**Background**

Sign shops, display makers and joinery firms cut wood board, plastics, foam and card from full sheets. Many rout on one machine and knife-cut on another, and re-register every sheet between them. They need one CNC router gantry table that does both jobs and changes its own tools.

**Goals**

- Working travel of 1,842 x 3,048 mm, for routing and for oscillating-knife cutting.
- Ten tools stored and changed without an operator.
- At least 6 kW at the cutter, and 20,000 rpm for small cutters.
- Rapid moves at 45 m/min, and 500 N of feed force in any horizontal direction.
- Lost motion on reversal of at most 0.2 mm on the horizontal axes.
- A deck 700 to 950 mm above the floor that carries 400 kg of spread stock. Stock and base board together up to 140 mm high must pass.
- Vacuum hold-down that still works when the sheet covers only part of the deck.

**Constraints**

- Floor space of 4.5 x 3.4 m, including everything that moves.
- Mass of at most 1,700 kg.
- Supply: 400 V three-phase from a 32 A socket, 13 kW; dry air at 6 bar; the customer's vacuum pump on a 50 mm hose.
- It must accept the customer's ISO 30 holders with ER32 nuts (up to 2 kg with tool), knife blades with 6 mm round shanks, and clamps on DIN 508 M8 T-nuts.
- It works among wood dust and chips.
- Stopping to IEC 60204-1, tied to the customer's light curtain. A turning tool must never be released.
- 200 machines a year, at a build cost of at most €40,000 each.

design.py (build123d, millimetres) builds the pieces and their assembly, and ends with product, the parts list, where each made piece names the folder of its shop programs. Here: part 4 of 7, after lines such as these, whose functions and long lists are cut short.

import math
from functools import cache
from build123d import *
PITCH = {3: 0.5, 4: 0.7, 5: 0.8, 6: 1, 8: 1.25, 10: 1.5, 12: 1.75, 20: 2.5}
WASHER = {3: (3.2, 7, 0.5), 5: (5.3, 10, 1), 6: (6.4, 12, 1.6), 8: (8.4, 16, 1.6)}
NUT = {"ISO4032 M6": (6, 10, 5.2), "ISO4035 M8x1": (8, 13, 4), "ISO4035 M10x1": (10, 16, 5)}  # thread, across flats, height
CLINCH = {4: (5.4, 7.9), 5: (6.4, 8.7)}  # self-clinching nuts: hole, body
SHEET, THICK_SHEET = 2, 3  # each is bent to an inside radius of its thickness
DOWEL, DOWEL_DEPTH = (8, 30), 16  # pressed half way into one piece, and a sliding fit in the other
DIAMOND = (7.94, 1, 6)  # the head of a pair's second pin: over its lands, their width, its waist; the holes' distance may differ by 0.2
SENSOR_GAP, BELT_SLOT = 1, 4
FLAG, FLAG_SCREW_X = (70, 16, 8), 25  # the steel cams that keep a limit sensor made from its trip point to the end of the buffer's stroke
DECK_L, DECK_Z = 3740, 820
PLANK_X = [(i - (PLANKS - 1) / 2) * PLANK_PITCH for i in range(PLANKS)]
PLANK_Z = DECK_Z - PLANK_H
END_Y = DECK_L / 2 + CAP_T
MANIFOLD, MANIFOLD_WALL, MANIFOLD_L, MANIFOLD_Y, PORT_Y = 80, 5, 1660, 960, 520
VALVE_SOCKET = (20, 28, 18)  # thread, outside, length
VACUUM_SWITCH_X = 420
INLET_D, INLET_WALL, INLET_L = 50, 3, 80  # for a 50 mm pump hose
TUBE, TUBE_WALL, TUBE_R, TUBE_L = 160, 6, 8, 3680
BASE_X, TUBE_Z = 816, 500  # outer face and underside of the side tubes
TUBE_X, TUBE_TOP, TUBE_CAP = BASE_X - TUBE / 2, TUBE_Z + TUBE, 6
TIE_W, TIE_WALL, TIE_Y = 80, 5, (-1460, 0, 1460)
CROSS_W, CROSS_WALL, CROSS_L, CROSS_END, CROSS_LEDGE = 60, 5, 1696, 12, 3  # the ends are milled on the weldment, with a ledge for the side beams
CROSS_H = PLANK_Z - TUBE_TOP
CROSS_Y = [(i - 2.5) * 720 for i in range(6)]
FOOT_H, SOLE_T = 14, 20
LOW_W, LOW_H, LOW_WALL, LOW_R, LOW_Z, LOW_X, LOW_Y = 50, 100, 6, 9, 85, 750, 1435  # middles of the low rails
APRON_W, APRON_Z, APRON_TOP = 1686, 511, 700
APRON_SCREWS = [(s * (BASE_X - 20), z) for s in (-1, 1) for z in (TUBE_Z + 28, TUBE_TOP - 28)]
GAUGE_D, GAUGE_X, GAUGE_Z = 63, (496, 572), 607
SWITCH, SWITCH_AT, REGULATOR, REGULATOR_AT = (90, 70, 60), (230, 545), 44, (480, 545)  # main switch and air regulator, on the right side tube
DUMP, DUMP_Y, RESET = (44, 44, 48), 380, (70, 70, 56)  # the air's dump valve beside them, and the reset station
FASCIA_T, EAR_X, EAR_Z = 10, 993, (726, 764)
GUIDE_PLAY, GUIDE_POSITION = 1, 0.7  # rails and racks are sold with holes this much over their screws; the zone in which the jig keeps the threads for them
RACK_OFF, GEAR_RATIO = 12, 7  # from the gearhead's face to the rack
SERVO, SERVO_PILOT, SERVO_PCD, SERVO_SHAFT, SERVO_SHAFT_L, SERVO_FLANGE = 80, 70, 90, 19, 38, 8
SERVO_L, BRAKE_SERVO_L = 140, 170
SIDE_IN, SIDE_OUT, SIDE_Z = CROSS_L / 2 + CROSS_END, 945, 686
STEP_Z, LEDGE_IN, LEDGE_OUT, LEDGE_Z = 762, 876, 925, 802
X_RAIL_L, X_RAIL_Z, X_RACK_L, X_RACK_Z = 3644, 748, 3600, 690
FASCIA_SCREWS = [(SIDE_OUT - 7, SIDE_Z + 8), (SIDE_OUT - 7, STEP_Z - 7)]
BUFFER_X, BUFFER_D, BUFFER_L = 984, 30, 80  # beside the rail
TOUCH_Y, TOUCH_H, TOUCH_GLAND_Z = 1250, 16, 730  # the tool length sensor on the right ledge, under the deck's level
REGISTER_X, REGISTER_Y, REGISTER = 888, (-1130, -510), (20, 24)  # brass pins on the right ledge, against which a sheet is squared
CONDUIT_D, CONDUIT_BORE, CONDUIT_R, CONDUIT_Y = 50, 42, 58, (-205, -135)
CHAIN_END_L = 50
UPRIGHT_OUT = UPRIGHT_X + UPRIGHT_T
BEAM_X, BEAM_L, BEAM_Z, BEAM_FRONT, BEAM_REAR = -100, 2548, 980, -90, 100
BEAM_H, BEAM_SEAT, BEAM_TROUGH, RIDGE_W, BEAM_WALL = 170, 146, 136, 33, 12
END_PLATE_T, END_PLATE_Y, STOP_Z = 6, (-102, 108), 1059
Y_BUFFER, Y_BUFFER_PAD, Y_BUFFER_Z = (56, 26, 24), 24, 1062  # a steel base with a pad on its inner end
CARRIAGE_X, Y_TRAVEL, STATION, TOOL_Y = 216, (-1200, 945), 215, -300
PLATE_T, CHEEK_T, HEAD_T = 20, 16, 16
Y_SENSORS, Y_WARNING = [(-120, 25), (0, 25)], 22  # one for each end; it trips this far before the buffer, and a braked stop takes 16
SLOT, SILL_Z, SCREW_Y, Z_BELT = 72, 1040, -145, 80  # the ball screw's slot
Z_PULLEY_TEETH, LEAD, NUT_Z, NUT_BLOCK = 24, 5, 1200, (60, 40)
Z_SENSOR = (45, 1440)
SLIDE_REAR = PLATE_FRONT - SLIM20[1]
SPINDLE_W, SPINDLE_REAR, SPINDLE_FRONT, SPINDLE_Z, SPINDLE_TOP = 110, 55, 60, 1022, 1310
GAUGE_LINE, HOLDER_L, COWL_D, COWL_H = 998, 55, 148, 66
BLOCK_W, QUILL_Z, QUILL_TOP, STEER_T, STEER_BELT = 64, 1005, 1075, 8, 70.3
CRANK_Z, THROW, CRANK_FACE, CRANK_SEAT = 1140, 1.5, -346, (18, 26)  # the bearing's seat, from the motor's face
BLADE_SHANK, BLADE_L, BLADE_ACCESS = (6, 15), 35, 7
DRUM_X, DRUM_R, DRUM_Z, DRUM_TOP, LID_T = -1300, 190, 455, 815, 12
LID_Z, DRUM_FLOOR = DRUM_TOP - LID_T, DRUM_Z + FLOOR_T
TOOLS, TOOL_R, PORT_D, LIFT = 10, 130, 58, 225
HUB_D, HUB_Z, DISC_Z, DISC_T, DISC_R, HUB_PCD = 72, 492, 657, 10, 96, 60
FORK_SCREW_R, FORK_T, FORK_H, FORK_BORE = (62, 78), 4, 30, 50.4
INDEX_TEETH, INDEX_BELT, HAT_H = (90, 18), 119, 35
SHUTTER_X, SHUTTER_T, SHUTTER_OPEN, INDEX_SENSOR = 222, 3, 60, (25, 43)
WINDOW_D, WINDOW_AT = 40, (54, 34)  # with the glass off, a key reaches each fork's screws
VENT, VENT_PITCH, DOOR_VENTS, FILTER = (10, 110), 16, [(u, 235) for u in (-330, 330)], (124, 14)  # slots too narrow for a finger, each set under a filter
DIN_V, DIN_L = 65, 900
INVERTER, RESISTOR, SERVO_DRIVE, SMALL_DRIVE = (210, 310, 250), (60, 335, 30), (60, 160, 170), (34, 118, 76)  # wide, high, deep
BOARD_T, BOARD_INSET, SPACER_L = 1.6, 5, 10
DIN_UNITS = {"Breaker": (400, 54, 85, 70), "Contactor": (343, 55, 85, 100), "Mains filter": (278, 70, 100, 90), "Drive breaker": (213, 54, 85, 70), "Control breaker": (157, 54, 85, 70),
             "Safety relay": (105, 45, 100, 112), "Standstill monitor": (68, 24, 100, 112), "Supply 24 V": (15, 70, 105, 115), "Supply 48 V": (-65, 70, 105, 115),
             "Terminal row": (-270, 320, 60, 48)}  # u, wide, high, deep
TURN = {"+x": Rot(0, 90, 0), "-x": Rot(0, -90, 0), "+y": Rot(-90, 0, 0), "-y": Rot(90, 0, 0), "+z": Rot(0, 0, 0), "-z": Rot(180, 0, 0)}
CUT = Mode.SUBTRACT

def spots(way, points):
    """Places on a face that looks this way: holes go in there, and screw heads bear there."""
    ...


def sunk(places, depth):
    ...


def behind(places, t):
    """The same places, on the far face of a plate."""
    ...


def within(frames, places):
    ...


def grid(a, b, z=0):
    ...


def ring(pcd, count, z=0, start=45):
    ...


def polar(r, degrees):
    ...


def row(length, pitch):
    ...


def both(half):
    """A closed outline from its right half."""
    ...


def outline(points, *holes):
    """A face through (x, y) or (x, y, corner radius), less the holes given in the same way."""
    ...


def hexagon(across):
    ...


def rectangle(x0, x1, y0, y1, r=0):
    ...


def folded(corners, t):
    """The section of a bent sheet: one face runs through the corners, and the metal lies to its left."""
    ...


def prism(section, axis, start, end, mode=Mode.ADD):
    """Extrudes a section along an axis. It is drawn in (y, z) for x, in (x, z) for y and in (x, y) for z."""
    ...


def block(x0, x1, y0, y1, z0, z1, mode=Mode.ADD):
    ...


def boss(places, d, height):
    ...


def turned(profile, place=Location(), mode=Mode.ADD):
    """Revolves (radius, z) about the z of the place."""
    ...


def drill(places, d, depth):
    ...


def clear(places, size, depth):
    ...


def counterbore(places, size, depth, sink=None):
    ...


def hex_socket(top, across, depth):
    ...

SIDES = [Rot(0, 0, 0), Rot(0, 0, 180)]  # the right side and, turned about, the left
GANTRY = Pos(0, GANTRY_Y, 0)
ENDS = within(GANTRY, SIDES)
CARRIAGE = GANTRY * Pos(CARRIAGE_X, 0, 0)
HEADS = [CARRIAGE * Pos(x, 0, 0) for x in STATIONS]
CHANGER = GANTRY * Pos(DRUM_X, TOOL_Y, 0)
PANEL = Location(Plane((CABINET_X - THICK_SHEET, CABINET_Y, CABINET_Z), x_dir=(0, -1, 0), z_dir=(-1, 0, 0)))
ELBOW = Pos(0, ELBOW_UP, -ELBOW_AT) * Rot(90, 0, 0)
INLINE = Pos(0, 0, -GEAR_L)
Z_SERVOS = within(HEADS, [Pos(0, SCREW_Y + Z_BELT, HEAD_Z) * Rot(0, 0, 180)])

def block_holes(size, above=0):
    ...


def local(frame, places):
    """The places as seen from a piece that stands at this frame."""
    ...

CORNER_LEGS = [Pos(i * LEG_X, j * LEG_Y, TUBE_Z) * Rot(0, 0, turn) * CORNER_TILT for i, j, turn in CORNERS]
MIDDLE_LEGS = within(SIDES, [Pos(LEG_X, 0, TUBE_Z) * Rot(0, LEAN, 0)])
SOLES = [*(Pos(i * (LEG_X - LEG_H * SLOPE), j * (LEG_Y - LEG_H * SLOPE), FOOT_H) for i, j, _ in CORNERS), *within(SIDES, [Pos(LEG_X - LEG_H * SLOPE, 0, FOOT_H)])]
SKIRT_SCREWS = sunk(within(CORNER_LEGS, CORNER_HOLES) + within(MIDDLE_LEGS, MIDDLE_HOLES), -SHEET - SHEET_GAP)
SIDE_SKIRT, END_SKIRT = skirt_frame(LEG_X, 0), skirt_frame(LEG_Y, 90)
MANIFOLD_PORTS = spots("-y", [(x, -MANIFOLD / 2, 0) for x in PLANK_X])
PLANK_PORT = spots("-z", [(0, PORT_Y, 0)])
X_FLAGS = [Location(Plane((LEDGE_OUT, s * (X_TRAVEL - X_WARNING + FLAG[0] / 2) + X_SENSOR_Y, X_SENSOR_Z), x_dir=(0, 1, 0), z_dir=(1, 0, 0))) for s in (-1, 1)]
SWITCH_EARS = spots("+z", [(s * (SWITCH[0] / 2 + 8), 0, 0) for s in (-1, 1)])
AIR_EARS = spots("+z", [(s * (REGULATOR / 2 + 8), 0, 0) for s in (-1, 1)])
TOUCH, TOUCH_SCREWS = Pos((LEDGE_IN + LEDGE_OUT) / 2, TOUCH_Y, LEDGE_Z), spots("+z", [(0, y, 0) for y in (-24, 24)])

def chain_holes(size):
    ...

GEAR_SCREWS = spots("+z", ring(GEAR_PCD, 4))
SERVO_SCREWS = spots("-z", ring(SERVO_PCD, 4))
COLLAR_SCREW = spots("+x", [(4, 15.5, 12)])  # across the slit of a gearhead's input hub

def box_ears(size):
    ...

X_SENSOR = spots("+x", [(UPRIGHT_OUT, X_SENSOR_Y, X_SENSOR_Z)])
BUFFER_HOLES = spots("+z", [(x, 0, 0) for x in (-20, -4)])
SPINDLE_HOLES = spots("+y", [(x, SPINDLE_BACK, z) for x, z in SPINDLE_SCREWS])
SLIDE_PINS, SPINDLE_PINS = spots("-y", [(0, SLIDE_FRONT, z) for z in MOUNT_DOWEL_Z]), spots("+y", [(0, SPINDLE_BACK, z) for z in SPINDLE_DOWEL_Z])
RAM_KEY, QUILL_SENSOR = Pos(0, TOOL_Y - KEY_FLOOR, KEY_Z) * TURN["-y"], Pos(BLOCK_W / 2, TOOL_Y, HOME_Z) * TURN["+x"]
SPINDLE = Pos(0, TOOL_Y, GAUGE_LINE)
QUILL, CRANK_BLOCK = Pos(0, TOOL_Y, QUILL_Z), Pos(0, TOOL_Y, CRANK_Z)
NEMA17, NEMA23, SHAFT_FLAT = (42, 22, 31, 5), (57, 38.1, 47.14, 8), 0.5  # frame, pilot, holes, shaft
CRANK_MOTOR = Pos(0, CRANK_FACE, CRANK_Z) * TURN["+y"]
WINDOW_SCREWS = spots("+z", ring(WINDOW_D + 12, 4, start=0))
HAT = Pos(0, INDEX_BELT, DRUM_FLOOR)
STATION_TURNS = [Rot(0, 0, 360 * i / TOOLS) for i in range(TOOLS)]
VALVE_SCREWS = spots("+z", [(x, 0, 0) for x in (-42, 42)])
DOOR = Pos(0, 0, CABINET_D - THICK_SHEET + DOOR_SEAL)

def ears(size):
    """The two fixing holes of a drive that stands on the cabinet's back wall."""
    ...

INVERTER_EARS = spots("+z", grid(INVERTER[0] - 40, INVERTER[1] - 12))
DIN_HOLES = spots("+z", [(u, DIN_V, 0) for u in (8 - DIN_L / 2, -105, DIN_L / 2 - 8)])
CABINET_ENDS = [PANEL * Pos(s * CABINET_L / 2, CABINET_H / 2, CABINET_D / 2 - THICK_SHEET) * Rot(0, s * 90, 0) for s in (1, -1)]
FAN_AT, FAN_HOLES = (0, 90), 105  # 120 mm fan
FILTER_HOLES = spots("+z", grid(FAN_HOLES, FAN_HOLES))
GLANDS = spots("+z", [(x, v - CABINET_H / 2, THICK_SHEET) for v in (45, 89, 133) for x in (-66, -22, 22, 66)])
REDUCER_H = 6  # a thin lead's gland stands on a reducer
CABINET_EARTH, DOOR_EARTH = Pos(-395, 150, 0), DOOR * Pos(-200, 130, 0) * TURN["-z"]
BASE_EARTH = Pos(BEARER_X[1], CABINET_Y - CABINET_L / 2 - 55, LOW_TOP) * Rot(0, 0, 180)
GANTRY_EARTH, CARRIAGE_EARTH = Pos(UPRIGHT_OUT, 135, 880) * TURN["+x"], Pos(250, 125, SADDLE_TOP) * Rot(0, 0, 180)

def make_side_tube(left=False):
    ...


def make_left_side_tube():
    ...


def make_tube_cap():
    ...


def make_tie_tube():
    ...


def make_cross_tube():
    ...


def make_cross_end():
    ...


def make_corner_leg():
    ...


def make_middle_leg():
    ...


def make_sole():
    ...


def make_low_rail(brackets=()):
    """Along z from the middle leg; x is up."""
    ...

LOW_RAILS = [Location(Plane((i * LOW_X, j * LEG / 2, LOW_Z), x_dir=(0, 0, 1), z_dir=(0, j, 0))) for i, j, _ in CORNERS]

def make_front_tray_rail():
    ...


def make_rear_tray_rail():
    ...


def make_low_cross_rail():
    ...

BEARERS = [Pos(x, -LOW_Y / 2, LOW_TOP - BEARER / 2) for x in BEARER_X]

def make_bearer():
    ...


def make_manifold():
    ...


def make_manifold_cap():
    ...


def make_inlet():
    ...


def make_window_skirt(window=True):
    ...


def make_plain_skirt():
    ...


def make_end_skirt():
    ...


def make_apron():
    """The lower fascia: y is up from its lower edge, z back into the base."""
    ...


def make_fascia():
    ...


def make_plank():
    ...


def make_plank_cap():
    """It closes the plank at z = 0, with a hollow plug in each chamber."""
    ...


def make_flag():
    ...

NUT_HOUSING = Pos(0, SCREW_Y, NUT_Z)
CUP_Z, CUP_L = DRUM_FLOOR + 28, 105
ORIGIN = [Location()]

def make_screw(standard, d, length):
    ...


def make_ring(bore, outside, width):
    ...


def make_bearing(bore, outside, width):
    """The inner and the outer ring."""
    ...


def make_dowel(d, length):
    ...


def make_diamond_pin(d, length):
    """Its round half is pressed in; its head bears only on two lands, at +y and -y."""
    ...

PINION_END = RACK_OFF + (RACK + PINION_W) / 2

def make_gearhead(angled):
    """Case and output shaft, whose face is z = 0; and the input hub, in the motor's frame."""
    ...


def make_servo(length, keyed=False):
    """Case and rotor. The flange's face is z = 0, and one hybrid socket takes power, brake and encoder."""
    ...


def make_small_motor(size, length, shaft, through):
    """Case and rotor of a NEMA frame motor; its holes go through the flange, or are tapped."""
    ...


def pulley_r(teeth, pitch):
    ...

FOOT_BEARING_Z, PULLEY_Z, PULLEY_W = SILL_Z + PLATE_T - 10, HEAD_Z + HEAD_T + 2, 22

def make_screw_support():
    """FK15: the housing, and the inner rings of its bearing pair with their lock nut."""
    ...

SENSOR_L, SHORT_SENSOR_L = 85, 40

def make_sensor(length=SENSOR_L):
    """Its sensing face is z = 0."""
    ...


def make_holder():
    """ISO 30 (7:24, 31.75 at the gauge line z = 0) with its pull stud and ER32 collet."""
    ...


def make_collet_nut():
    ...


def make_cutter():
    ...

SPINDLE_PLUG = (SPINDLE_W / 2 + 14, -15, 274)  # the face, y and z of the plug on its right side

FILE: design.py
def make_spindle():
    """Body, rotor, fan cowl, terminal box, signal connector, air port (the exhaust's silencer), release button, and the plug for power and air. The gauge line is z = 0."""
    half, bottom, top, bevel = SPINDLE_W / 2, SPINDLE_Z - GAUGE_LINE, SPINDLE_TOP - GAUGE_LINE, 20
    with BuildPart() as body:
        prism(both([(half - bevel, -SPINDLE_FRONT), (half, bevel - SPINDLE_FRONT), (half, SPINDLE_REAR - 5), (half - 5, SPINDLE_REAR)]), "z", bottom, top)
        turned([(0, 4), (30, 4), (36, 10), (36, bottom), (0, bottom)])
        for side in (-1, 1):
            block(side * (half - 1.5), side * half, -25, 35, bottom + 125, top, CUT)
        drill([Pos(0, 0, top - 30)], 48.1, top)
        drill([Pos(0, 0, top - 70)], 66.2, 120)
        drill(local(SPINDLE, SPINDLE_HOLES), 8, 16)
        drill(local(SPINDLE, SPINDLE_PINS), DOWEL[0], DOWEL_DEPTH)
    with BuildPart() as rotor:
        turned([(15.875, 0), (24, 0), (24, top - 189.9), (33, top - 189.9), (33, top - 70.1), (24, top - 70.1), (24, top - 31), (0, top - 31), (0, 73), (8.875, 73), (8.875, 48)])
    with BuildPart() as cowl:
        turned([(0, top), (COWL_D / 2 - 3, top), (COWL_D / 2, top + 3), (COWL_D / 2, top + COWL_H - 8), (COWL_D / 2 - 8, top + COWL_H), (0, top + COWL_H)])
        with PolarLocations(COWL_D / 2, 24), Locations((0, 0, top + COWL_H / 2)):
            Box(5, 6, COWL_H - 24, mode=CUT)
        for r in (20, 34, 48):
            turned(rectangle(r, r + 8, top + COWL_H - 6, top + COWL_H), mode=CUT)  # intake grille
    with BuildPart() as box:
        prism(rectangle(-46, 46, -SPINDLE_FRONT - 30, -SPINDLE_FRONT, 3), "z", 86, 212)
        drill(spots("-y", [(18, -SPINDLE_FRONT - 30, z) for z in (108, 148, 188)]), 6, 2)
    with BuildPart() as plug:
        block(-20, 20, -SPINDLE_FRONT - 16, -SPINDLE_FRONT, 266, 292)
        boss([Pos(0, -SPINDLE_FRONT - 8, 250)], 14, 16)
    with BuildPart() as port:
        face = Location(Plane((bevel / 2 - half, bevel / 2 - SPINDLE_FRONT, 62), z_dir=(-1, -1, 0)))
        boss([face], 22, 16)
    with BuildPart() as button:
        boss([Pos(-32, -SPINDLE_FRONT - 30, 102) * TURN["-y"]], 18, 6)
    with BuildPart() as services:
        out, y, z = SPINDLE_PLUG
        prism(rectangle(y - 9, y + 15, z - 36, z + 36, 4), "x", half - 1.5, out)
    return body.part, rotor.part, cowl.part, box.part, plug.part, port.part, button.part, services.part


def make_blade():
    """A 6 mm round shank with a flat for the screw; z = 0 is its top, and its edge is ground on both sides."""
    with BuildPart() as blade:
        boss([TURN["-z"]], 5.98, 16)
        block(-3, 3, -3, -2, -12, 0, CUT)
        prism([(-2.8, -16), (2.8, -16), (2.8, -BLADE_L), (-2.8, 13 - BLADE_L)], "y", -0.5, 0.5)
        for side in (-1, 1):
            with Locations(Location(Plane((0, 0, 6.5 - BLADE_L), x_dir=(5.6, 0, -13), z_dir=(0, 1, 0))) * Rot(-side * 15, 0, 0)):
                Box(16, 4, 2, align=(Align.CENTER, Align.CENTER, Align.MIN if side > 0 else Align.MAX), mode=CUT)
    return blade.part


def make_chain_end(size):
    """An energy chain's end link: the chain leaves it toward -x."""
    w, h = size[0] / 2, size[1] / 2
    with BuildPart() as link:
        prism(outline(rectangle(-w, w, -h, h, 1), rectangle(8 - w, w - 8, 3 - h, h - 3)), "x", -CHAIN_END_L, 0)
        drill(chain_holes(size), 4, 12)
    return link.part

def conduit_path():
    """Up from the box, over, and level toward the skirt: the three corners that its bends round off."""
    first = 6 + CONDUIT_R
    second = CONDUIT_R * (1 + math.tan(math.radians(15)))
    dip = CONDUIT_R * 2 * math.tan(math.radians(15))
    return [(0, 0, -14), (0, 0, first), (second, 0, first), (second + polar(dip, 30)[0], 0, first - polar(dip, 30)[1]), (152, 0, first - polar(dip, 30)[1])]


def make_conduit():
    with BuildPart() as conduit:
        with BuildLine() as path:
            FilletPolyline((0, 0, 0), *conduit_path()[1:], radius=CONDUIT_R - 0.5)
        with BuildSketch():
            Circle(CONDUIT_D / 2)
            Circle(CONDUIT_BORE / 2, mode=CUT)
        sweep(path=path.line)
        turned(rectangle(CONDUIT_BORE / 2, CONDUIT_D / 2, -14, 0))
        turned(rectangle(CONDUIT_D / 2 - 1, CONDUIT_D / 2 + 3, 0, 6))
    return conduit.part


def make_lock_nut(thread, across, height):
    with BuildPart() as nut:
        prism(hexagon(across), "z", 0, height)
        drill([Pos(0, 0, height)], thread, height)
    return nut.part


def make_clinch_nut(d):
    shank, body = CLINCH[d]
    with BuildPart() as nut:
        turned([(d / 2, -0.9), (shank / 2, -0.9), (shank / 2, 0), (body / 2, 0), (body / 2, 2), (d / 2, 2)])
    return nut.part


LUG_END = (22, 0, 2.5)


def make_earth_lug():
    with BuildPart() as lug:
        boss(ORIGIN, 12, 1)
        block(0, 10, -2.5, 2.5, 0, 1)
        block(10, LUG_END[0], -2.5, 2.5, 0, 5)
        drill([Pos(0, 0, 1)], 6.4, 1)
    return lug.part


def make_blanking_plug(thread):
    with BuildPart() as plug:
        prism(hexagon(thread + 5), "z", 0, 4)
        boss([TURN["-z"]], thread, 9)
    return plug.part


def make_reducer(thread, inner):
    with BuildPart() as reducer:
        prism(hexagon(thread + 5), "z", 0, REDUCER_H)
        boss([TURN["-z"]], thread, 9)
        drill([Pos(0, 0, REDUCER_H)], inner, REDUCER_H + 9)
    return reducer.part


def make_gland(thread, bore, height=26):
    across = thread + 7
    with BuildPart() as gland:
        prism(hexagon(across), "z", 0, 6)
        turned([(0, -9), (thread / 2, -9), (thread / 2, 6), (across / 2, 6), (across / 2, height - 4), (across / 2 - 3, height), (0, height)])
        drill([Pos(0, 0, height)], bore, height + 9)
    return gland.part


def make_foot():
    with BuildPart() as foot:
        turned([(0, 0), (50, 0), (50, 4), (18, 6), (10, 6), (10, 70), (0, 70)])
        prism(hexagon(30), "z", 6, FOOT_H - 2)
    return foot.part


def make_x_buffer():
    with BuildPart() as buffer:
        turned([(0, -FASCIA_T), (3, -FASCIA_T), (3, 0), (BUFFER_D / 2, 0), (BUFFER_D / 2, BUFFER_L - 4), (BUFFER_D / 2 - 3, BUFFER_L), (0, BUFFER_L)])
    return buffer.part


def make_y_buffer():
    """The steel base, and the pad that is bonded to its +x end."""
    (w, t, h), seam = Y_BUFFER, Y_BUFFER[0] / 2 - Y_BUFFER_PAD
    with BuildPart() as base:
        prism([(-w / 2, -h / 2, 6), (seam, -h / 2), (seam, h / 2), (-w / 2, h / 2, 6)], "z", 0, t)
        counterbore(sunk(BUFFER_HOLES, -t), 6, t, 12)
    with BuildPart() as pad:
        prism([(seam, -h / 2), (w / 2, -h / 2, 6), (w / 2, h / 2, 6), (seam, h / 2)], "z", 2, t)
    return base.part, pad.part


def make_stop_button():
    """Yellow collar, red mushroom, and the contact block that is screwed on from behind the plate."""
    with BuildPart() as collar:
        turned([(0, -24), (11, -24), (11, 0), (29, 0), (29, 3), (26, 6), (0, 6)])
    with BuildPart() as knob:
        turned([(0, 6), (13, 6), (13, 16), (20, 18), (20, 27), (14, 32), (0, 33)])
    with BuildPart() as contact:
        block(-15, 15, -20, 20, -END_PLATE_T - 44, -END_PLATE_T)
        drill([Pos(0, 0, -END_PLATE_T)], 22, 20)
    return collar.part, knob.part, contact.part


GAUGE_CLAMP = -32


def make_gauge():
    """Case, dial and U-clamp; the dial's ticks read 0 to -1 bar."""
    r = GAUGE_D / 2
    with BuildPart() as case:
        turned([(0, -42), (5, -42), (5, -28), (r, -28), (r, 0), (r + 5, 0), (r + 4, 6), (r - 6, 6), (r - 6, 5), (r - 5, 5), (r - 5, 2), (0, 2)])
    with BuildPart() as dial:
        boss([Pos(0, 0, 2)], 2 * r - 10, 3)
        with PolarLocations(r - 10, 11, -45, 270, endpoint=True), Locations((0, 0, 5)):
            Box(5, 0.8, 0.6, mode=CUT)
    with BuildPart() as clamp:
        prism(folded([(-r - 5, -SHEET), (-r - 5, GAUGE_CLAMP), (r + 5, GAUGE_CLAMP), (r + 5, -SHEET)], 1.5), "x", -9, 9)
        clear(spots("-z", [(0, 0, GAUGE_CLAMP)]), 10, 1.5)
    return case.part, dial.part, clamp.part


VALVE_L, VALVE_THREAD, ELBOW_THREAD = 95, 16, 18


def make_zone_valve():
    """The valve, whose coil stands on +y, and its swivel nipple, which a spanner screws into the socket at z = 0 while the valve stays still."""
    with BuildPart() as valve:
        turned([(0, 9), (16, 9), (16, 62), (10, 62), (10, VALVE_L), (0, VALVE_L)])
        block(-20, 20, -18, 24, 10, 54)
        block(-15, 15, 24, 64, 16, 48)
        drill([Pos(0, 0, VALVE_L)], 15, VALVE_L)
    with BuildPart() as nipple:
        prism(hexagon(27), "z", 0, 9)
        boss([TURN["-z"]], 20, VALVE_THREAD)
        drill([Pos(0, 0, 9)], 15, 9 + VALVE_THREAD)
    return valve.part, nipple.part


def make_vacuum_switch():
    with BuildPart() as switch:
        prism(hexagon(14), "z", 0, 6)
        turned([(0, -5), (2.5, -5), (2.5, 6), (8, 6), (8, 40), (0, 40)])
    return switch.part


def make_hose_elbow():
    with BuildPart() as elbow:
        block(-14, 14, -14, 14, -30, 0)
        boss(ORIGIN, 20, ELBOW_THREAD)
        boss([Pos(0, 14, -16) * TURN["+y"]], 20, 32)
        drill([Pos(0, 0, ELBOW_THREAD)], 15, ELBOW_THREAD + 25)
        drill([Pos(0, 46, -16) * TURN["+y"]], 14.8, 46)
    return elbow.part


def make_push_fitting():
    with BuildPart() as fitting:
        turned([(1.2, -5), (2.5, -5), (2.5, 0), (6, 0), (6, 16), (1.2, 16)])
    return fitting.part


def make_eared_box(size):
    """A junction box or a sensor, on two ears."""
    w, h, deep = size
    with BuildPart() as box:
        prism(rectangle(-w / 2, w / 2, -h / 2, h / 2, 5), "z", 0, deep)
        block(-8, 8, -h / 2 - 14, h / 2 + 14, 0, 4)
        clear(sunk(box_ears(size), -4), 4, 4)
    return box.part


def make_dump_valve():
    """Its coil and pressure switch stand on its front, and its silencer hangs under it."""
    body, (_, h, deep) = make_eared_box(DUMP), DUMP
    with BuildPart() as valve:
        add(body)
        block(-14, 14, -16, 16, deep, deep + 24)
        boss([Pos(14, -h / 2, deep - 14) * TURN["-y"]], 14, 36)
    return valve.part


def make_reset_station():
    """Case and button."""
    w, h, deep = RESET
    with BuildPart() as case:
        prism(rectangle(-w / 2, w / 2, -h / 2, h / 2, 6), "z", 0, deep)
    with BuildPart() as knob:
        turned([(0, deep), (15, deep), (15, deep + 8), (12, deep + 8), (12, deep + 11), (0, deep + 11)])
    return case.part, knob.part


def make_main_switch():
    """Case and rotary handle."""
    w, h, deep = SWITCH
    with BuildPart() as case:
        prism(rectangle(-w / 2, w / 2, -h / 2, h / 2, 6), "z", 0, deep)
        block(-w / 2 - 15, w / 2 + 15, -8, 8, 0, 4)
        clear(sunk(SWITCH_EARS, -4), 5, 4)
    with BuildPart() as handle:
        boss([Pos(0, 0, deep)], 52, 8)
        prism(rectangle(-6, 6, -28, 28, 4), "z", deep + 8, deep + 24)
    return case.part, handle.part


def make_air_unit():
    """The bowl hangs under the body and the knob stands on it; the ports face along x."""
    half, middle = REGULATOR / 2, 4 + REGULATOR / 2
    with BuildPart() as regulator:
        prism(rectangle(-half, half, -half, half, 4), "z", 4, 4 + REGULATOR)
        block(-half - 15, half + 15, -8, 8, 0, 4)
        turned([(0, -95), (4, -95), (4, -85), (12, -85), (18, -75), (18, 0), (15, 0), (15, 55), (0, 55)], Pos(0, 0, middle) * TURN["+y"])
        boss([Pos(0, 0, 4 + REGULATOR)], 40, 14)  # its gauge
        clear(sunk(AIR_EARS, -4), 5, 4)
    return regulator.part


def make_grommet(hole, wall, bore):
    r = hole / 2
    with BuildPart() as grommet:
        turned([(bore / 2, -wall - 3), (r - 1, -wall - 3), (r + 1, -wall), (r, -wall), (r, 0), (r + 2, 0), (r + 2, 3), (bore / 2, 3)])
    return grommet.part


LIFT_L = 310


def make_lift():
    """Barrel and piston rod; z = 0 is the shoulder of its nose."""
    top = CUP_Z + 18 - DRUM_Z
    with BuildPart() as barrel:
        turned([(0, -LIFT_L), (14, -LIFT_L), (15, 1 - LIFT_L), (15, 0), (11, 0), (11, 22), (5.05, 22), (5.05, -30), (12.5, -30), (12.5, -50.1 - LIFT), (0, -50.1 - LIFT)])
    with BuildPart() as rod:
        turned([(0, -50.05 - LIFT), (12.45, -50.05 - LIFT), (12.45, -30.05 - LIFT), (5, -30.05 - LIFT), (5, top), (0, top)])
    return barrel.part, rod.part


def make_lift_switch():
    """It lies on the barrel's +x side, in a band."""
    with BuildPart() as switch:
        turned(rectangle(15, 15.6, -4, 4))
        block(15, 21, -3.5, 3.5, -13, 13)
    return switch.part


def make_rotary_actuator():
    """Body and vane shaft; z = 0 is its flange's face."""
    with BuildPart() as body:
        prism(rectangle(-14, 14, -36, 36, 8), "z", -4, 0)
        boss([Pos(0, 0, -54)], 42, 54)
        drill(ORIGIN, 12.1, 48)
        drill([Pos(0, 0, -12)], 24.1, 24)
        clear(spots("+z", [(0, y, 0) for y in (-29, 29)]), 4, 4)
    with BuildPart() as shaft:
        turned([(0, -47), (6, -47), (6, -35.9), (12, -35.9), (12, -12.1), (6, -12.1), (6, LID_T + 1), (0, LID_T + 1)])
        block(-3, 3, -5, 5, LID_T + 1, LID_T + 1 + SHUTTER_T - 0.2)
        drill([Pos(0, 0, LID_T + 1 + SHUTTER_T)], 4, 10)
    return body.part, shaft.part


def make_register_pin():
    r, high = REGISTER[0] / 2, REGISTER[1]
    with BuildPart() as pin:
        turned([(0, -10), (4, -10), (4, 0), (r, 0), (r, high - 1), (r - 1, high), (0, high)])
        hex_socket(high, 6, 6)
    return pin.part


def make_touch_sensor():
    """Its anvil is on top, and its lead leaves through the spigot."""
    with BuildPart() as sensor:
        prism(rectangle(-18, 18, -32, 32, 8), "z", 0, 4)
        turned([(0, -8), (5, -8), (5, 0), (16, 0), (16, TOUCH_H - 4), (10, TOUCH_H - 4), (10, TOUCH_H), (0, TOUCH_H)])
        clear(sunk(TOUCH_SCREWS, -4), 4, 4)
    return sensor.part


def make_sight_glass():
    """Flange and pane."""
    with BuildPart() as rim:
        turned(rectangle(WINDOW_D / 2, WINDOW_D / 2 + 13, 0, 4))
        clear(sunk(WINDOW_SCREWS, -4), 4, 4)
    return rim.part, make_ring(0, WINDOW_D, 4)


def make_valve_bank():
    with BuildPart() as bank:
        block(-50, 50, -22, 22, 0, 16)
        for x in (-22, 0, 22):
            block(x - 9, x + 9, -22, 30, 16, 44)
        clear(sunk(VALVE_SCREWS, -16), 4, 16)
    return bank.part


def make_drive(size):
    """A book-shaped drive with its heat sink, terminal strip and two fixing ears."""
    w, h, deep = size
    with BuildPart() as drive:
        block(-w / 2, w / 2, -h / 2, h / 2, 0, 4)
        block(-w / 2, w / 2, 11 - h / 2, h / 2 - 11, 4, deep - 10)
        block(-w / 2 + 4, w / 2 - 4, 16 - h / 2, 46 - h / 2, deep - 10, deep)
        with Locations(*[(s * w / 2, 0, 12 + 8 * i) for s in (-1, 1) for i in range(4)]):
            Box(12, h, 4, mode=CUT)
        clear(sunk(ears(size), -4), 4, 4)
    return drive.part


def make_inverter():
    """A sealed case on a finned heat sink; the glands are in its underside."""
    w, h, deep = INVERTER
    with BuildPart() as drive:
        block(-w / 2, w / 2, -h / 2, h / 2, 0, 4)
        prism(rectangle(-w / 2, w / 2, 14 - h / 2, h / 2 - 14, 8), "z", 4, deep)
        with Locations(*[(x, 0, 40) for x in row(w - 30, 15)]):
            Box(9, h, 60, mode=CUT)
        block(-35, 35, 10, 110, deep - 2, deep, CUT)  # keypad
        clear(sunk(INVERTER_EARS, -4), 5, 4)
    return drive.part


def make_brake_resistor():
    w, h, deep = RESISTOR
    with BuildPart() as resistor:
        block(-w / 2, w / 2, -h / 2, h / 2, 0, 4)
        block(-w / 2, w / 2, 14 - h / 2, h / 2 - 14, 4, deep)
        clear(sunk(ears(RESISTOR), -4), 5, 4)
    return resistor.part


def make_filter():
    """A louvred frame over a mat; the screws come from inside the cabinet."""
    half, t = FILTER[0] / 2, FILTER[1]
    with BuildPart() as frame:
        prism(rectangle(-half, half, -half, half, 6), "z", 0, t)
        drill([TURN["-z"]], VENT[1] + 2, 2)
        with Locations(*[(0, y, t) for y in row(88, 11)]):
            Box(88, 7, 10, mode=CUT)
        drill(behind(FILTER_HOLES, 0), 4, 10)
    return frame.part


def din_section(grow=0):
    """EN 60715 top-hat rail, 35 x 7.5."""
    return both([(13.5 + grow, 0), (13.5 + grow, 6.5), (17.5 + grow, 6.5), (17.5 + grow, 7.5), (12.5, 7.5), (12.5, 1)])


def make_din_rail():
    with BuildPart() as rail:
        prism(din_section(), "x", -DIN_L / 2, DIN_L / 2)
        clear(local(Pos(0, DIN_V, 0), sunk(DIN_HOLES, -1)), 4, 1)
    return rail.part


def make_din_unit(name):
    _, w, h, deep = DIN_UNITS[name]
    with BuildPart() as unit:
        prism(both([(h / 2, 4), (h / 2, 0.7 * deep), (h / 4, 0.7 * deep), (h / 4, deep)]), "x", -w / 2, w / 2)
        prism(both([(14, 4), (14, 6.5), (17.5, 6.5), (17.5, 7.5)]), "x", -w / 2, w / 2, CUT)
        with Locations(*[(x, s * 0.38 * h, 0.7 * deep) for x in row(w - 4, 10) for s in (-1, 1)]):
            Box(6, 6, 8, mode=CUT)  # terminals
    return unit.part


def make_board_spacer():
    with BuildPart() as spacer:
        prism([polar(3.2, 60 * i) for i in range(6)], "z", 0, SPACER_L)
        boss([TURN["-z"]], 3, 5)
        drill([Pos(0, 0, SPACER_L)], 3, 7)
    return spacer.part


def make_fan():
    with BuildPart() as fan:
        prism(rectangle(-60, 60, -60, 60, 6), "z", 0, 25)
        turned(rectangle(22, 58, 0, 25), mode=CUT)
        with PolarLocations(40, 4, 45), Locations((0, 0, 23.5)):
            Box(40, 4, 3)  # struts
        with PolarLocations(38, 7), Locations(Pos(0, 0, 14) * Rot(35, 0, 0)):
            Box(34, 20, 1.5)
        clear(spots("+z", grid(FAN_HOLES, FAN_HOLES, 25)), 4, 25)
    return fan.part


def make_air_plug():
    """A 7.2 mm quick coupling."""
    with BuildPart() as plug:
        turned([(2, 0), (5, 0), (5, 8), (9, 8), (9, 24), (6, 24), (6, 32), (4.75, 33), (4.75, 36), (6, 37), (5, 44), (2, 44)])
    return plug.part


def make_mains_plug():
    """IEC 60309, 32 A, five poles."""
    with BuildPart() as plug:
        turned([(0, 0), (14, 0), (33, 50), (33, 110), (31, 110), (31, 155), (28, 155), (28, 115), (0, 115)])
        boss(spots("+z", ring(30, 5, 115)), 6, 36)
    return plug.part


# ======================================================================== assembly

PIECES, BODIES, PLACES = {}, {}, {}
RIGHT, LEFT, REAR, FRONT, UP, DOWN = (1, 0, 0), (-1, 0, 0), (0, 1, 0), (0, -1, 0), (0, 0, 1), (0, 0, -1)
BLACK, WHITE, BRIGHT = "#38383a paint", "white paint", "#e6e8ea paint"
STEEL, STRONG_STEEL, ALUMINIUM, EXTRUDED, SHEET_STEEL = "mild steel S235", "structural steel S355", "aluminium 6061-T6", "aluminium 6063-T6", "steel DC01"


def made(material, finish, folder=None, **more):
    return {"folder": folder, "material": material, "finish": finish, **more}


def bought(name, finish="steel", material="steel", grams=None, threads=(), **more):
    return {"bought": name, "finish": finish, "material": material, **({"grams": grams} if grams else {}), **({"threads": list(threads)} if threads else {}), **more}


def thread(places, d, depth, pitch=None, male=False):
    """Threads that run from each place into it."""
    return [{"male": male, "d": d, "pitch": pitch or PITCH[d], "from": tuple(p.position), "to": tuple((p * Pos(0, 0, -depth)).position)} for p in places]


def copies(name, body, shape, places, piece=None):
    """The shape at each place, entered under its name in the parts list and in its body (or one body for each equal share of the places)."""
    places = places if isinstance(places, list) else [places]
    shares = body if isinstance(body, list) else [body]
    if piece:
        PIECES[name] = {**piece, "folder": piece["folder"] or name.lower().replace(" ", "_")} if "folder" in piece else piece
    for i, place in enumerate(places):
        PLACES.setdefault(name, []).append(place)
        BODIES.setdefault(shares[i * len(shares) // len(places)], []).append(f"{name}-{len(PLACES[name])}")
    return [place * shape for place in places]


def screws(name, body, size, places, finish="blackened steel"):
    standard, d, length = size
    return copies(name, body, make_screw(standard, d, length), places, {"bought": f"{standard} M{d}x{length}", "finish": finish})


def washers(name, body, d, places):
    return copies(name, body, make_ring(*WASHER[d]), places, {"bought": f"ISO7089 M{d}"})


def nuts(name, body, size, places):
    return copies(name, body, make_lock_nut(*NUT[size]), places, {"bought": size})


def dowels(name, body, places):
    """Half in the face at each place, and half out of it."""
    return copies(name, body, make_dowel(*DOWEL), sunk(places, DOWEL[1] / 2), {"bought": "ISO2338 {}x{}".format(*DOWEL)})


def diamond_pins(name, body, pairs):
    """The second pin of each pair of places, with its lands across the line to the first, where a dowel stands."""
    places = [Location(Plane(b.position, x_dir=a.position - b.position, z_dir=Plane(b).z_dir)) for a, b in zip(pairs[::2], pairs[1::2])]
    return copies(name, body, make_diamond_pin(*DOWEL), sunk(places, DOWEL[1] / 2), bought("diamond locating pin {} x {}, head {}, hardened and ground".format(*DOWEL, DIAMOND[0])))


def clinch_nuts(name, body, d, places):
    """Behind these holes in a thick sheet."""
    return copies(name, body, make_clinch_nut(d), behind(places, THICK_SHEET), {"bought": f"CLINCH M{d}"})


def named(name, *numbers):
    return [f"{name}-{n}" for n in numbers or range(1, len(PLACES[name]) + 1)]


def put(names, way, travel, *numbers):
    """A step of the order: these copies come from one way. Names joined by + are parts of one unit, or of one pair."""
    return {"put": [copy for name in names.split(" + ") for copy in named(name, *numbers)], "from": list(way), "travel": travel}


def fit(names, way, travel, *numbers):
    """Steps that bring each copy in from a way in its own frame."""
    places, ways = PLACES[names.split(" + ")[0]], {}
    for n in numbers or range(1, len(places) + 1):
        ways.setdefault(tuple(round(c, 5) + 0 for c in (places[n - 1] * Pos(*way)).position - places[n - 1].position), []).append(n)
    return [put(names, toward, travel, *alike) for toward, alike in ways.items()]


def screw_in(name, *numbers, travel=0):
    return fit(name, UP, travel or int(PIECES[name]["bought"].split("x")[-1]) + 18, *numbers)


def group(name, steps, *path):
    """What is built aside, and then brought in along these moves (from its place outward)."""
    return [{"group": name, "steps": steps}, {"put": ["@" + name], "path": [list(move) for move in path]}]


def wound(name, *numbers):
    return {"put": named(name, *numbers), "in_place": "wound"}


def join(how, firsts, seconds):
    """Each of the firsts to its own share of the seconds."""
    return [[a, seconds[i * len(seconds) // len(firsts)], how] for i, a in enumerate(firsts)]


def lead(d, *runs, finish="black rubber"):
    """A cable along runs of (body, frame, corners). Its bends have a radius of 3.2 diameters, or the corner's fourth number."""
    corners = [(body, (frame * Pos(*p[:3])).position, p[3] if p[3:] else 3.2 * d) for body, frame, points in runs for p in points]
    ways = [(b[1] - a[1]).normalized() for a, b in zip(corners, corners[1:])]
    through = []
    for (body, p, r), before, after in zip(corners, [ways[0], *ways], [*ways, ways[-1]]):
        back = r * math.tan(math.radians(before.get_angle(after)) / 2)
        for at, way in ((p - before * back, before), (p + after * back, after)):
            if not through or math.dist(through[-1][1], at) > 1:
                through.append([body, [round(c, 1) for c in at], [round(c, 3) for c in way]])
    return {"d": d, "finish": finish, "through": through}


def jig_drilled(holes, *datums):
    """The drawing's tolerances for an extrusion that carries rails and a rack."""
    return {"general": "ISO 2768-mK", "datums": [list(p) for p in datums], "features": [{"at": list(p.position), "position": GUIDE_POSITION} for p in sunk(holes, 5)]}


def hinge(name, on, place, way=UP, **more):
    return {"name": name, "type": "hinge", "on": on, "moves": name, "at": list(place.position), "axis": list((place * Pos(*way)).position - place.position), **more}


def slide(name, on, moves, place, axis, travel, **more):
    return {"name": name, "type": "slide", "on": on, "moves": moves, "at": list(place.position), "axis": list(axis), "range": list(travel), **more}


def cap(d, length):
    return "ISO4762", d, length


def button(d, length):
    return "ISO7380", d, length


def flush(d, length):
    return "ISO10642", d, length


def grub(d, length):
    return "ISO4026", d, length


def set_screw(places, bore, width, length):
    """A hub's set screw, with its tip on the shaft; the bore is less by twice the depth of a flat."""
    return within(places, spots("-x", [(-bore / 2 - length, 0, width / 2)]))


if __name__ == "__main__":
    CARRIERS, OUTPUTS, ROTORS = ["gantry", "gantry", "carriage"], ["right pinion", "left pinion", "y pinion"], ["right rotor", "left rotor", "y rotor"]
    SLIDES, Z_SCREWS, Z_ROTORS = ["spindle slide", "knife slide"], ["spindle screw", "knife screw"], ["spindle z rotor", "knife z rotor"]
    ROUTER, KNIFE = HEADS
    frame, sheet, plate, profile = made(STEEL, BLACK), made(SHEET_STEEL, BLACK), made(ALUMINIUM, "#2c2c2e paint"), made(EXTRUDED, "aluminium")
    angled, inline, servo, z_servo = make_gearhead(True), make_gearhead(False), make_servo(SERVO_L), make_servo(BRAKE_SERVO_L, keyed=True)
    steer_motor, crank_motor, index_motor = make_small_motor(NEMA17, 60, 24, False), make_small_motor(NEMA23, 68, 15, True), make_small_motor(NEMA23, 96, 25, True)
    support, spindle, stop, gauge, lift, actuator, glass = make_screw_support(), make_spindle(), make_stop_button(), make_gauge(), make_lift(), make_rotary_actuator(), make_sight_glass()
    b6002, b6004, b6005, b6804 = make_bearing(15, 32, 9), make_bearing(20, 42, 12), make_bearing(25, 47, 12), make_bearing(20, 32, 7)
    fascia, rack_screw, sensor, holder, collet_nut, cutter, switch = make_fascia(), cap(6, 30), make_sensor(), make_holder(), make_collet_nut(), make_cutter(), make_main_switch()
    flag, y_buffer, zone_valve, reset = make_flag(), make_y_buffer(), make_zone_valve(), make_reset_station()

    def gearhead(kind, grams, threads=()):
        return bought(f"{kind} planetary gearbox 80, {GEAR_RATIO}:1, under 5 arcmin", "aluminium", "steel", grams, threads)

    def servo_motor(name, grams):
        return bought(name, "black paint", "steel", grams)

    def unit(name, finish, grams, material="steel", threads=()):
        return bought(name, finish, material, grams, threads)

    SERVO_NAME, Z_SERVO_NAME = "AC servo motor 400 V 1 kW, 3.2 N m, 3000 rpm, with encoder", "AC servo motor 400 V 750 W, 2.4 N m, 3000 rpm, with encoder and 24 V brake"
    SPINDLE_NAME = "electrospindle 400 V 7.5 kW, 24000 rpm, ISO 30, with spring tool clamp, release cylinder, air seal, thermal switch and 24 V fan"
    STEER_NAME, CRANK_NAME, INDEX_NAME = "closed-loop stepper motor NEMA 17, 48 V, 0.7 N m", "brushless motor NEMA 23, 48 V 100 W", "closed-loop stepper motor NEMA 23, 48 V, 2 N m"
    RACK_NAME, BALL_SCREW_NAME, SUPPORT_NAME = "helical rack and pinion set, module 2, hardened and ground, pinion with P9 keyway", "ball screw 20 x 5 with flanged nut", "ball screw support bearing unit FK15"
    STOP_NAME, GAUGE_NAME, GLASS_NAME = "emergency stop button 40 mm, two NC contacts, 24 V", "panel vacuum gauge 63 mm", f"flanged sight glass {WINDOW_D} mm, smoked"
    SWITCH_NAME, RESET_NAME = "enclosed main switch, 3 poles, 400 V 40 A, lockable", "enclosed push button 24 V, blue, on 6 m of lead"
    VALVE_NAME, Y_BUFFER_NAME = "vacuum solenoid valve 24 V 8 W, with swivel nipple M20 x 1.5", "polyurethane block buffer 56 x 24 x 26, on a steel base"
    LIFT_NAME, ACTUATOR_NAME = f"air cylinder, bore 25, stroke {LIFT}, cushioned, magnetic piston, both ports at the nose", "pneumatic vane actuator 42 mm, 60 degrees"
    gear_threads = [thread(GEAR_SCREWS, 6, 10) + thread(within(m, SERVO_SCREWS), 6, 15) for m in (ELBOW, INLINE)]
    output_thread, collar_thread = thread([Pos(0, 0, PINION_END - 0.5)], 6, 16), thread(sunk(COLLAR_SCREW, 4.75), 5, 13)
    sensor_piece, short_sensor = (unit(f"inductive sensor M8 x 1 x {n}, 24 V, 2 mm on any metal", "nickel", n // 4, threads=thread([Pos(0, 0, n - 8)], 8, n - 8, 1, True)) for n in (SENSOR_L, SHORT_SENSOR_L))

    def pulley(teeth, pitch, bore, width, size):
        r = pulley_r(teeth, pitch)
        return bought(f"timing pulley HTD {pitch}M, {teeth} teeth, bore {bore}", "aluminium", "aluminium", threads=thread(spots("-x", [(-r, 0, width / 2)]), size, r - bore / 2) if size else ())

    def belt(name):
        return bought(name, "black rubber", "rubber")

    def truck(size, grams):
        return unit(f"ball block {size[0]} x {size[1]}, preloaded, with wipers", "steel", grams, threads=thread(block_holes(size), size[5], 14 if size[0] > 50 else 9))

    def gland(size, kind="cable gland"):
        return bought(f"{kind} M{size} x 1.5", "black plastic", "PA6", threads=thread(ORIGIN, size, 9, 1.5, True))

    def grommet(hole, wall):
        return bought(f"rubber grommet, hole {hole}, wall {wall}", "black rubber", "rubber")

    def lock_nut(size, height):
        return bought(f"lock nut M{size} x 1.5", "black plastic", "PA6", threads=thread([Pos(0, 0, height)], size, height, 1.5))

    def chain_end(size):
        return bought(f"end bracket of energy chain {size[0]} x {size[1]}, with strain relief", "#38383a plastic", "PA6", threads=thread(chain_holes(size), 4, 12))

    def electric(name, grams, finish="light grey plastic"):
        return bought(name, finish, "PC-ABS V0", grams)

    PLANKS_AT = [Pos(x, 0, PLANK_Z) for x in PLANK_X]
    CROSS_AT = [Pos(0, y, TUBE_TOP + CROSS_H / 2) for y in CROSS_Y]
    MANIFOLD_AT = Pos(0, MANIFOLD_Y, TUBE_TOP + MANIFOLD / 2)
    FASCIAS = within(SIDES[::-1], [Pos(0, END_Y, SIDE_Z)])
    APRON = Location(Plane((0, -TUBE_L / 2 - TUBE_CAP - SHEET, APRON_Z), x_dir=(-1, 0, 0), z_dir=(0, 1, 0)))
    GAUGES = spots("-y", [(x, APRON.position.Y, GAUGE_Z) for x in GAUGE_X])
    GAUGE_PORTS = spots("-z", [(x, MANIFOLD_Y, TUBE_TOP) for x in GAUGE_X])
    SOCKETS = within(MANIFOLD_AT, MANIFOLD_PORTS)
    VALVES = sunk(SOCKETS, -VALVE_SOCKET[2])
    END_PLATES = within(GANTRY, [Pos(BEAM_X + BEAM_L / 2, 0, BEAM_Z), Pos(BEAM_X - BEAM_L / 2 - END_PLATE_T, 0, BEAM_Z)])
    STOPS = [GANTRY * Pos(BEAM_X + s * (BEAM_L / 2 + END_PLATE_T), 0, STOP_Z) * TURN[way] for s, way in ((1, "+x"), (-1, "-x"))]
    X_FLAGS_AT = [*X_FLAGS, SIDES[1] * X_FLAGS[0]]
    X_SENSORS = within(ENDS, sunk(X_SENSOR, UPRIGHT_OUT - LEDGE_OUT - FLAG[2] - SENSOR_GAP))
    Y_SENSORS_AT = [CARRIAGE * Pos(*at, BEAM_Z + BEAM_TROUGH + FLAG[2] + SENSOR_GAP) for at in Y_SENSORS]
    QUILL_SENSOR_AT = KNIFE * QUILL_SENSOR * Pos(0, 0, 10 + SENSOR_GAP - BLOCK_W / 2)
    LIFT_SWITCHES = [CHANGER * Pos(TOOL_R, 0, DRUM_Z - 40 - down) * Rot(0, 0, 45) for down in (LIFT, 0)]
    Z_SENSORS = within(HEADS, spots("+y", [(Z_SENSOR[0], SLIDE_REAR + SENSOR_GAP, Z_SENSOR[1])]))
    SCREW_PULLEYS, MOTOR_PULLEYS = within(HEADS, [Pos(0, SCREW_Y, PULLEY_Z)]), sunk(Z_SERVOS, -HEAD_T - 1)
    Z_SERVO_HOLES = within(Z_SERVOS, spots("+z", ring(SERVO_PCD, 4, HEAD_T)))
    Z_SERVO_NUTS = within(Z_SERVOS, [Rot(0, 0, 45 + 90 * i) * Pos(SERVO_PCD / 2, 0, -SERVO_FLANGE) * TURN["-z"] * Rot(0, 0, 30) for i in range(4)])  # the motor's case keeps them from turning
    FOOT_BEARINGS = within(HEADS, [Pos(0, SCREW_Y, FOOT_BEARING_Z)])
    NUTS = within(HEADS, [NUT_HOUSING * Pos(0, 0, NUT_BLOCK[1])])
    QUILL_BEARINGS = within(KNIFE * QUILL, [Pos(0, 0, z) for z in (0, QUILL_TOP - QUILL_Z - 12)])
    STEER_Z, STEER_W, STEER_TEETH = QUILL_TOP + STEER_T + 2, 14, (48, 16)
    QUILL_PULLEY, STEER_PULLEY = KNIFE * Pos(0, TOOL_Y, STEER_Z), KNIFE * Pos(0, TOOL_Y - STEER_BELT, STEER_Z)
    CRANK, CRANK_BEARING = KNIFE * CRANK_MOTOR * Pos(0, 0, 4), KNIFE * CRANK_MOTOR * Pos(0, 0, CRANK_SEAT[1] - 7)
    HUB_BEARINGS = within(CHANGER, [Pos(0, 0, z) for z in (HUB_Z, DISC_Z - 12)])
    INDEX_W = 17
    INDEX_MOTOR, INDEX_PULLEY = CHANGER * HAT * Pos(0, 0, HAT_H) * TURN["-z"], CHANGER * Pos(0, INDEX_BELT, HUB_Z - INDEX_W)
    FORKS = within(within(CHANGER, STATION_TURNS), [Pos(TOOL_R, 0, DISC_Z + DISC_T)])
    STORED = sunk(FORKS[1:], -FORK_T - HOLDER_L)
    INDEX_SENSOR_AT = CHANGER * Pos(*INDEX_SENSOR, HUB_Z - INDEX_W - SENSOR_GAP) * TURN["-z"]
    PIVOT, WINDOW = CHANGER * Pos(SHUTTER_X, 0, LID_Z), CHANGER * Pos(*WINDOW_AT, DRUM_TOP)
    FANS = within(CABINET_ENDS, [Pos(*FAN_AT, 0) * TURN["-z"]])  # both blow in through filters, and the air leaves by two more in the door
    FILTERS = within(CABINET_ENDS, [Pos(*FAN_AT, THICK_SHEET)]) + [PANEL * DOOR * Pos(*at, SHEET) for at in DOOR_VENTS]
    CABINET_GLANDS = within(CABINET_ENDS, GLANDS)
    ENTRIES = {"mains": (0, 18), "inverter": (7, 14), "inverter control": (11, 6), "standstill": (10, 5), "base earth": (3, 5), "touch": (5, 4), "reset": (1, 5), "dump": (4, 5),  # gland and cable: at the front
               "X right": (23, 10), "X left": (19, 10), "Y": (15, 10), "spindle Z": (22, 10), "knife Z": (18, 10), "knife": (14, 10), "index": (13, 6),  # and at the rear
               "signals": (17, 14), "earth": (12, 5), "valves": (20, 9), "vacuum": (21, 4)}
    RESET_AT = Pos(BASE_X + 60, -20, 0)

    def entries(least, most):
        return [CABINET_GLANDS[n] for n, d in ENTRIES.values() if least <= d <= most]

    PLUG, AIR_PLUG = Pos(BASE_X + 60, 330, 33) * TURN["+y"], Pos(BASE_X + 4 + REGULATOR / 2, REGULATOR_AT[0] + 140, 9) * TURN["+y"]
    EARTH_STUDS, EARTH_POINTS = within(PANEL, [CABINET_EARTH, DOOR_EARTH]), [BASE_EARTH, *within(ENDS, [GANTRY_EARTH]), CARRIAGE * CARRIAGE_EARTH]
    EARTHED = ["base", *CARRIERS]
    SILL_TOP, NUT_TOP = SILL_Z + PLATE_T, NUT_Z + NUT_BLOCK[1] + 10

    def z_buffer(outside, high, places):
        return make_ring(20.6, outside, high), places, bought(f"polyurethane buffer ring {outside} x {high}", "black rubber", "rubber")

    def on_wall(*places, z=0):
        return [PANEL * Pos(u, v, z) for u, v in places]

    def on_din(name):
        return make_din_unit(name), on_wall((DIN_UNITS[name][0], DIN_V))

    assembly = Compound(children=[
        *copies("Side tube", "base", make_side_tube(), Pos(TUBE_X, 0, TUBE_Z + TUBE / 2), frame),  # Side tube
        *copies("Left side tube", "base", make_left_side_tube(), Pos(-TUBE_X, 0, TUBE_Z + TUBE / 2), frame),  # Left side tube

        *copies("Tube cap", "base", make_tube_cap(), within(SIDES, [Pos(s * TUBE_X, TUBE_L / 2, TUBE_Z + TUBE / 2) for s in (1, -1)]), frame),  # Tube cap
        *copies("Tie tube", "base", make_tie_tube(), [Pos(0, y, TUBE_Z + TUBE / 2) for y in TIE_Y], frame),  # Tie tube
        *copies("Cross tube", "base", make_cross_tube(), CROSS_AT, frame),  # Cross tube
        *copies("Cross end", "base", make_cross_end(), within(CROSS_AT, within(SIDES, [Pos(CROSS_L / 2, 0, 0)])), frame),  # Cross end
        *copies("Corner leg", "base", make_corner_leg(), CORNER_LEGS, frame),  # Corner leg
        *copies("Middle leg", "base", make_middle_leg(), MIDDLE_LEGS, frame),  # Middle leg
        *copies("Sole", "base", make_sole(), SOLES, frame),  # Sole
        *copies("Levelling foot", "base", make_foot(), sunk(SOLES, FOOT_H), bought("levelling foot M20 x 60, pad 100", "zinc steel", threads=thread([Pos(0, 0, 70)], 20, 72 - FOOT_H, male=True))),  # Levelling foot
        *copies("Low rail", "base", make_low_rail(), LOW_RAILS[::3], frame),  # Low rail
        *copies("Rear tray rail", "base", make_rear_tray_rail(), LOW_RAILS[1], frame),  # Rear tray rail
        *copies("Front tray rail", "base", make_front_tray_rail(), LOW_RAILS[2], frame),  # Front tray rail
        *copies("Low cross rail", "base", make_low_cross_rail(), [Location(Plane((0, y, LOW_Z), x_dir=(0, 0, 1), z_dir=(1, 0, 0))) for y in (-LOW_Y, 0, LOW_Y)], frame),  # Low cross rail
        *copies("Bearer", "base", make_bearer(), BEARERS, frame),  # Bearer
        *copies("Manifold", "base", make_manifold(), MANIFOLD_AT, frame),  # Manifold
        *copies("Manifold cap", "base", make_manifold_cap(), within(MANIFOLD_AT, within(SIDES, [Pos(MANIFOLD_L / 2, 0, 0)])), frame),  # Manifold cap
        *copies("Valve socket", "base", make_ring(*VALVE_SOCKET), SOCKETS, bought("weld-on socket M20 x 1.5", BLACK, threads=thread([Pos(0, 0, VALVE_SOCKET[2])], 20, VALVE_SOCKET[2], 1.5))),  # Valve socket
        *copies("Inlet", "base", make_inlet(), Pos(0, MANIFOLD_Y, TUBE_TOP - INLET_L), frame),  # Inlet
        *copies("Window skirt", "base", make_window_skirt(), within(SIDES, [SIDE_SKIRT]), sheet),  # Window skirt
        *copies("Plain skirt", "base", make_plain_skirt(), within(SIDES, [SIDE_SKIRT]), sheet),  # Plain skirt
        *copies("End skirt", "base", make_end_skirt(), within(SIDES, [END_SKIRT]), sheet),  # End skirt
        *screws("Skirt screw", "base", button(6, 10), SKIRT_SCREWS, "zinc steel"),  # Skirt screw
        *copies("Apron", "base", make_apron(), APRON, made(SHEET_STEEL, WHITE)),  # Apron
        *screws("Apron screw", "base", button(5, 8), spots("-y", [(x, APRON.position.Y, z) for x, z in APRON_SCREWS]), "zinc steel"),  # Apron screw
        *copies("Gauge", "base", gauge[0], GAUGES, unit(GAUGE_NAME, "black paint", 130, threads=thread([Pos(0, 0, -28)], 10, 14, 1, True))),  # Gauge
        *copies("Gauge dial", "base", gauge[1], GAUGES, unit(GAUGE_NAME, "white plastic", 10, "PC")),  # Gauge dial
        *copies("Gauge clamp", "base", gauge[2], GAUGES, bought("U-clamp for a 63 mm panel gauge", "zinc steel")),  # Gauge clamp
        *nuts("Gauge nut", "base", "ISO4035 M10x1", behind(GAUGES, -GAUGE_CLAMP)),  # Gauge nut
        *copies("Fascia", "base", fascia, FASCIAS[0], made(STRONG_STEEL, WHITE)),  # Fascia
        *copies("Rear plate", "base", fascia, FASCIAS[1], made(STRONG_STEEL, BLACK, "fascia")),  # Rear plate
        *screws("Fascia screw", "base", flush(5, 20), within(SIDES, spots("+y", [(s * x, END_Y + FASCIA_T, z) for s in (-1, 1) for x, z in FASCIA_SCREWS])), "zinc steel"),  # Fascia screw
        *copies("X buffer", "base", make_x_buffer(), within(SIDES, spots("-y", [(s * BUFFER_X, END_Y, X_RAIL_Z) for s in (-1, 1)])), bought(f"polyurethane buffer {BUFFER_D} x {BUFFER_L}, stud M6", "grey rubber", "rubber", threads=thread(ORIGIN, 6, FASCIA_T, male=True))),  # X buffer

        *copies("Plank", "base", make_plank(), PLANKS_AT, profile),  # Plank
        *screws("Plank screw", "base", cap(8, 16), spots("-z", [(x, y, PLANK_Z - CROSS_WALL) for x in PLANK_X for y in CROSS_Y])),  # Plank screw
        *copies("Plank cap", "base", make_plank_cap(), within(PLANKS_AT, within(SIDES, [Pos(0, DECK_L / 2, 0) * TURN["-y"]])), made("ABS", "#38383a plastic")),  # Plank cap
        *copies("Hose elbow", "base", make_hose_elbow(), within(PLANKS_AT, [Pos(PLANK_PORT[0].position)]), bought("swivel hose elbow M20 x 1.5 for 19 mm hose", "black plastic", "PA6", threads=thread([Pos(0, 0, ELBOW_THREAD)], 20, ELBOW_THREAD, 1.5, True))),  # Hose elbow
        *copies("Zone valve", "base", zone_valve[0], VALVES, unit(VALVE_NAME, "brass", 400, "brass")),  # Zone valve
        *copies("Valve nipple", "base", zone_valve[1], VALVES, unit(VALVE_NAME, "brass", 50, "brass", thread(ORIGIN, 20, VALVE_THREAD, 1.5, True))),  # Valve nipple
        *copies("Vacuum switch", "base", make_vacuum_switch(), spots("-z", [(VACUUM_SWITCH_X, MANIFOLD_Y, TUBE_TOP)]), unit("vacuum switch 24 V, M5", "nickel", 30, "brass", thread(ORIGIN, 5, 5, male=True))),  # Vacuum switch
        *copies("Gauge fitting", "base", make_push_fitting(), GAUGE_PORTS, unit("push-in fitting M5 for 6 mm tube", "nickel", 8, "brass", thread(ORIGIN, 5, 5, male=True))),  # Gauge fitting
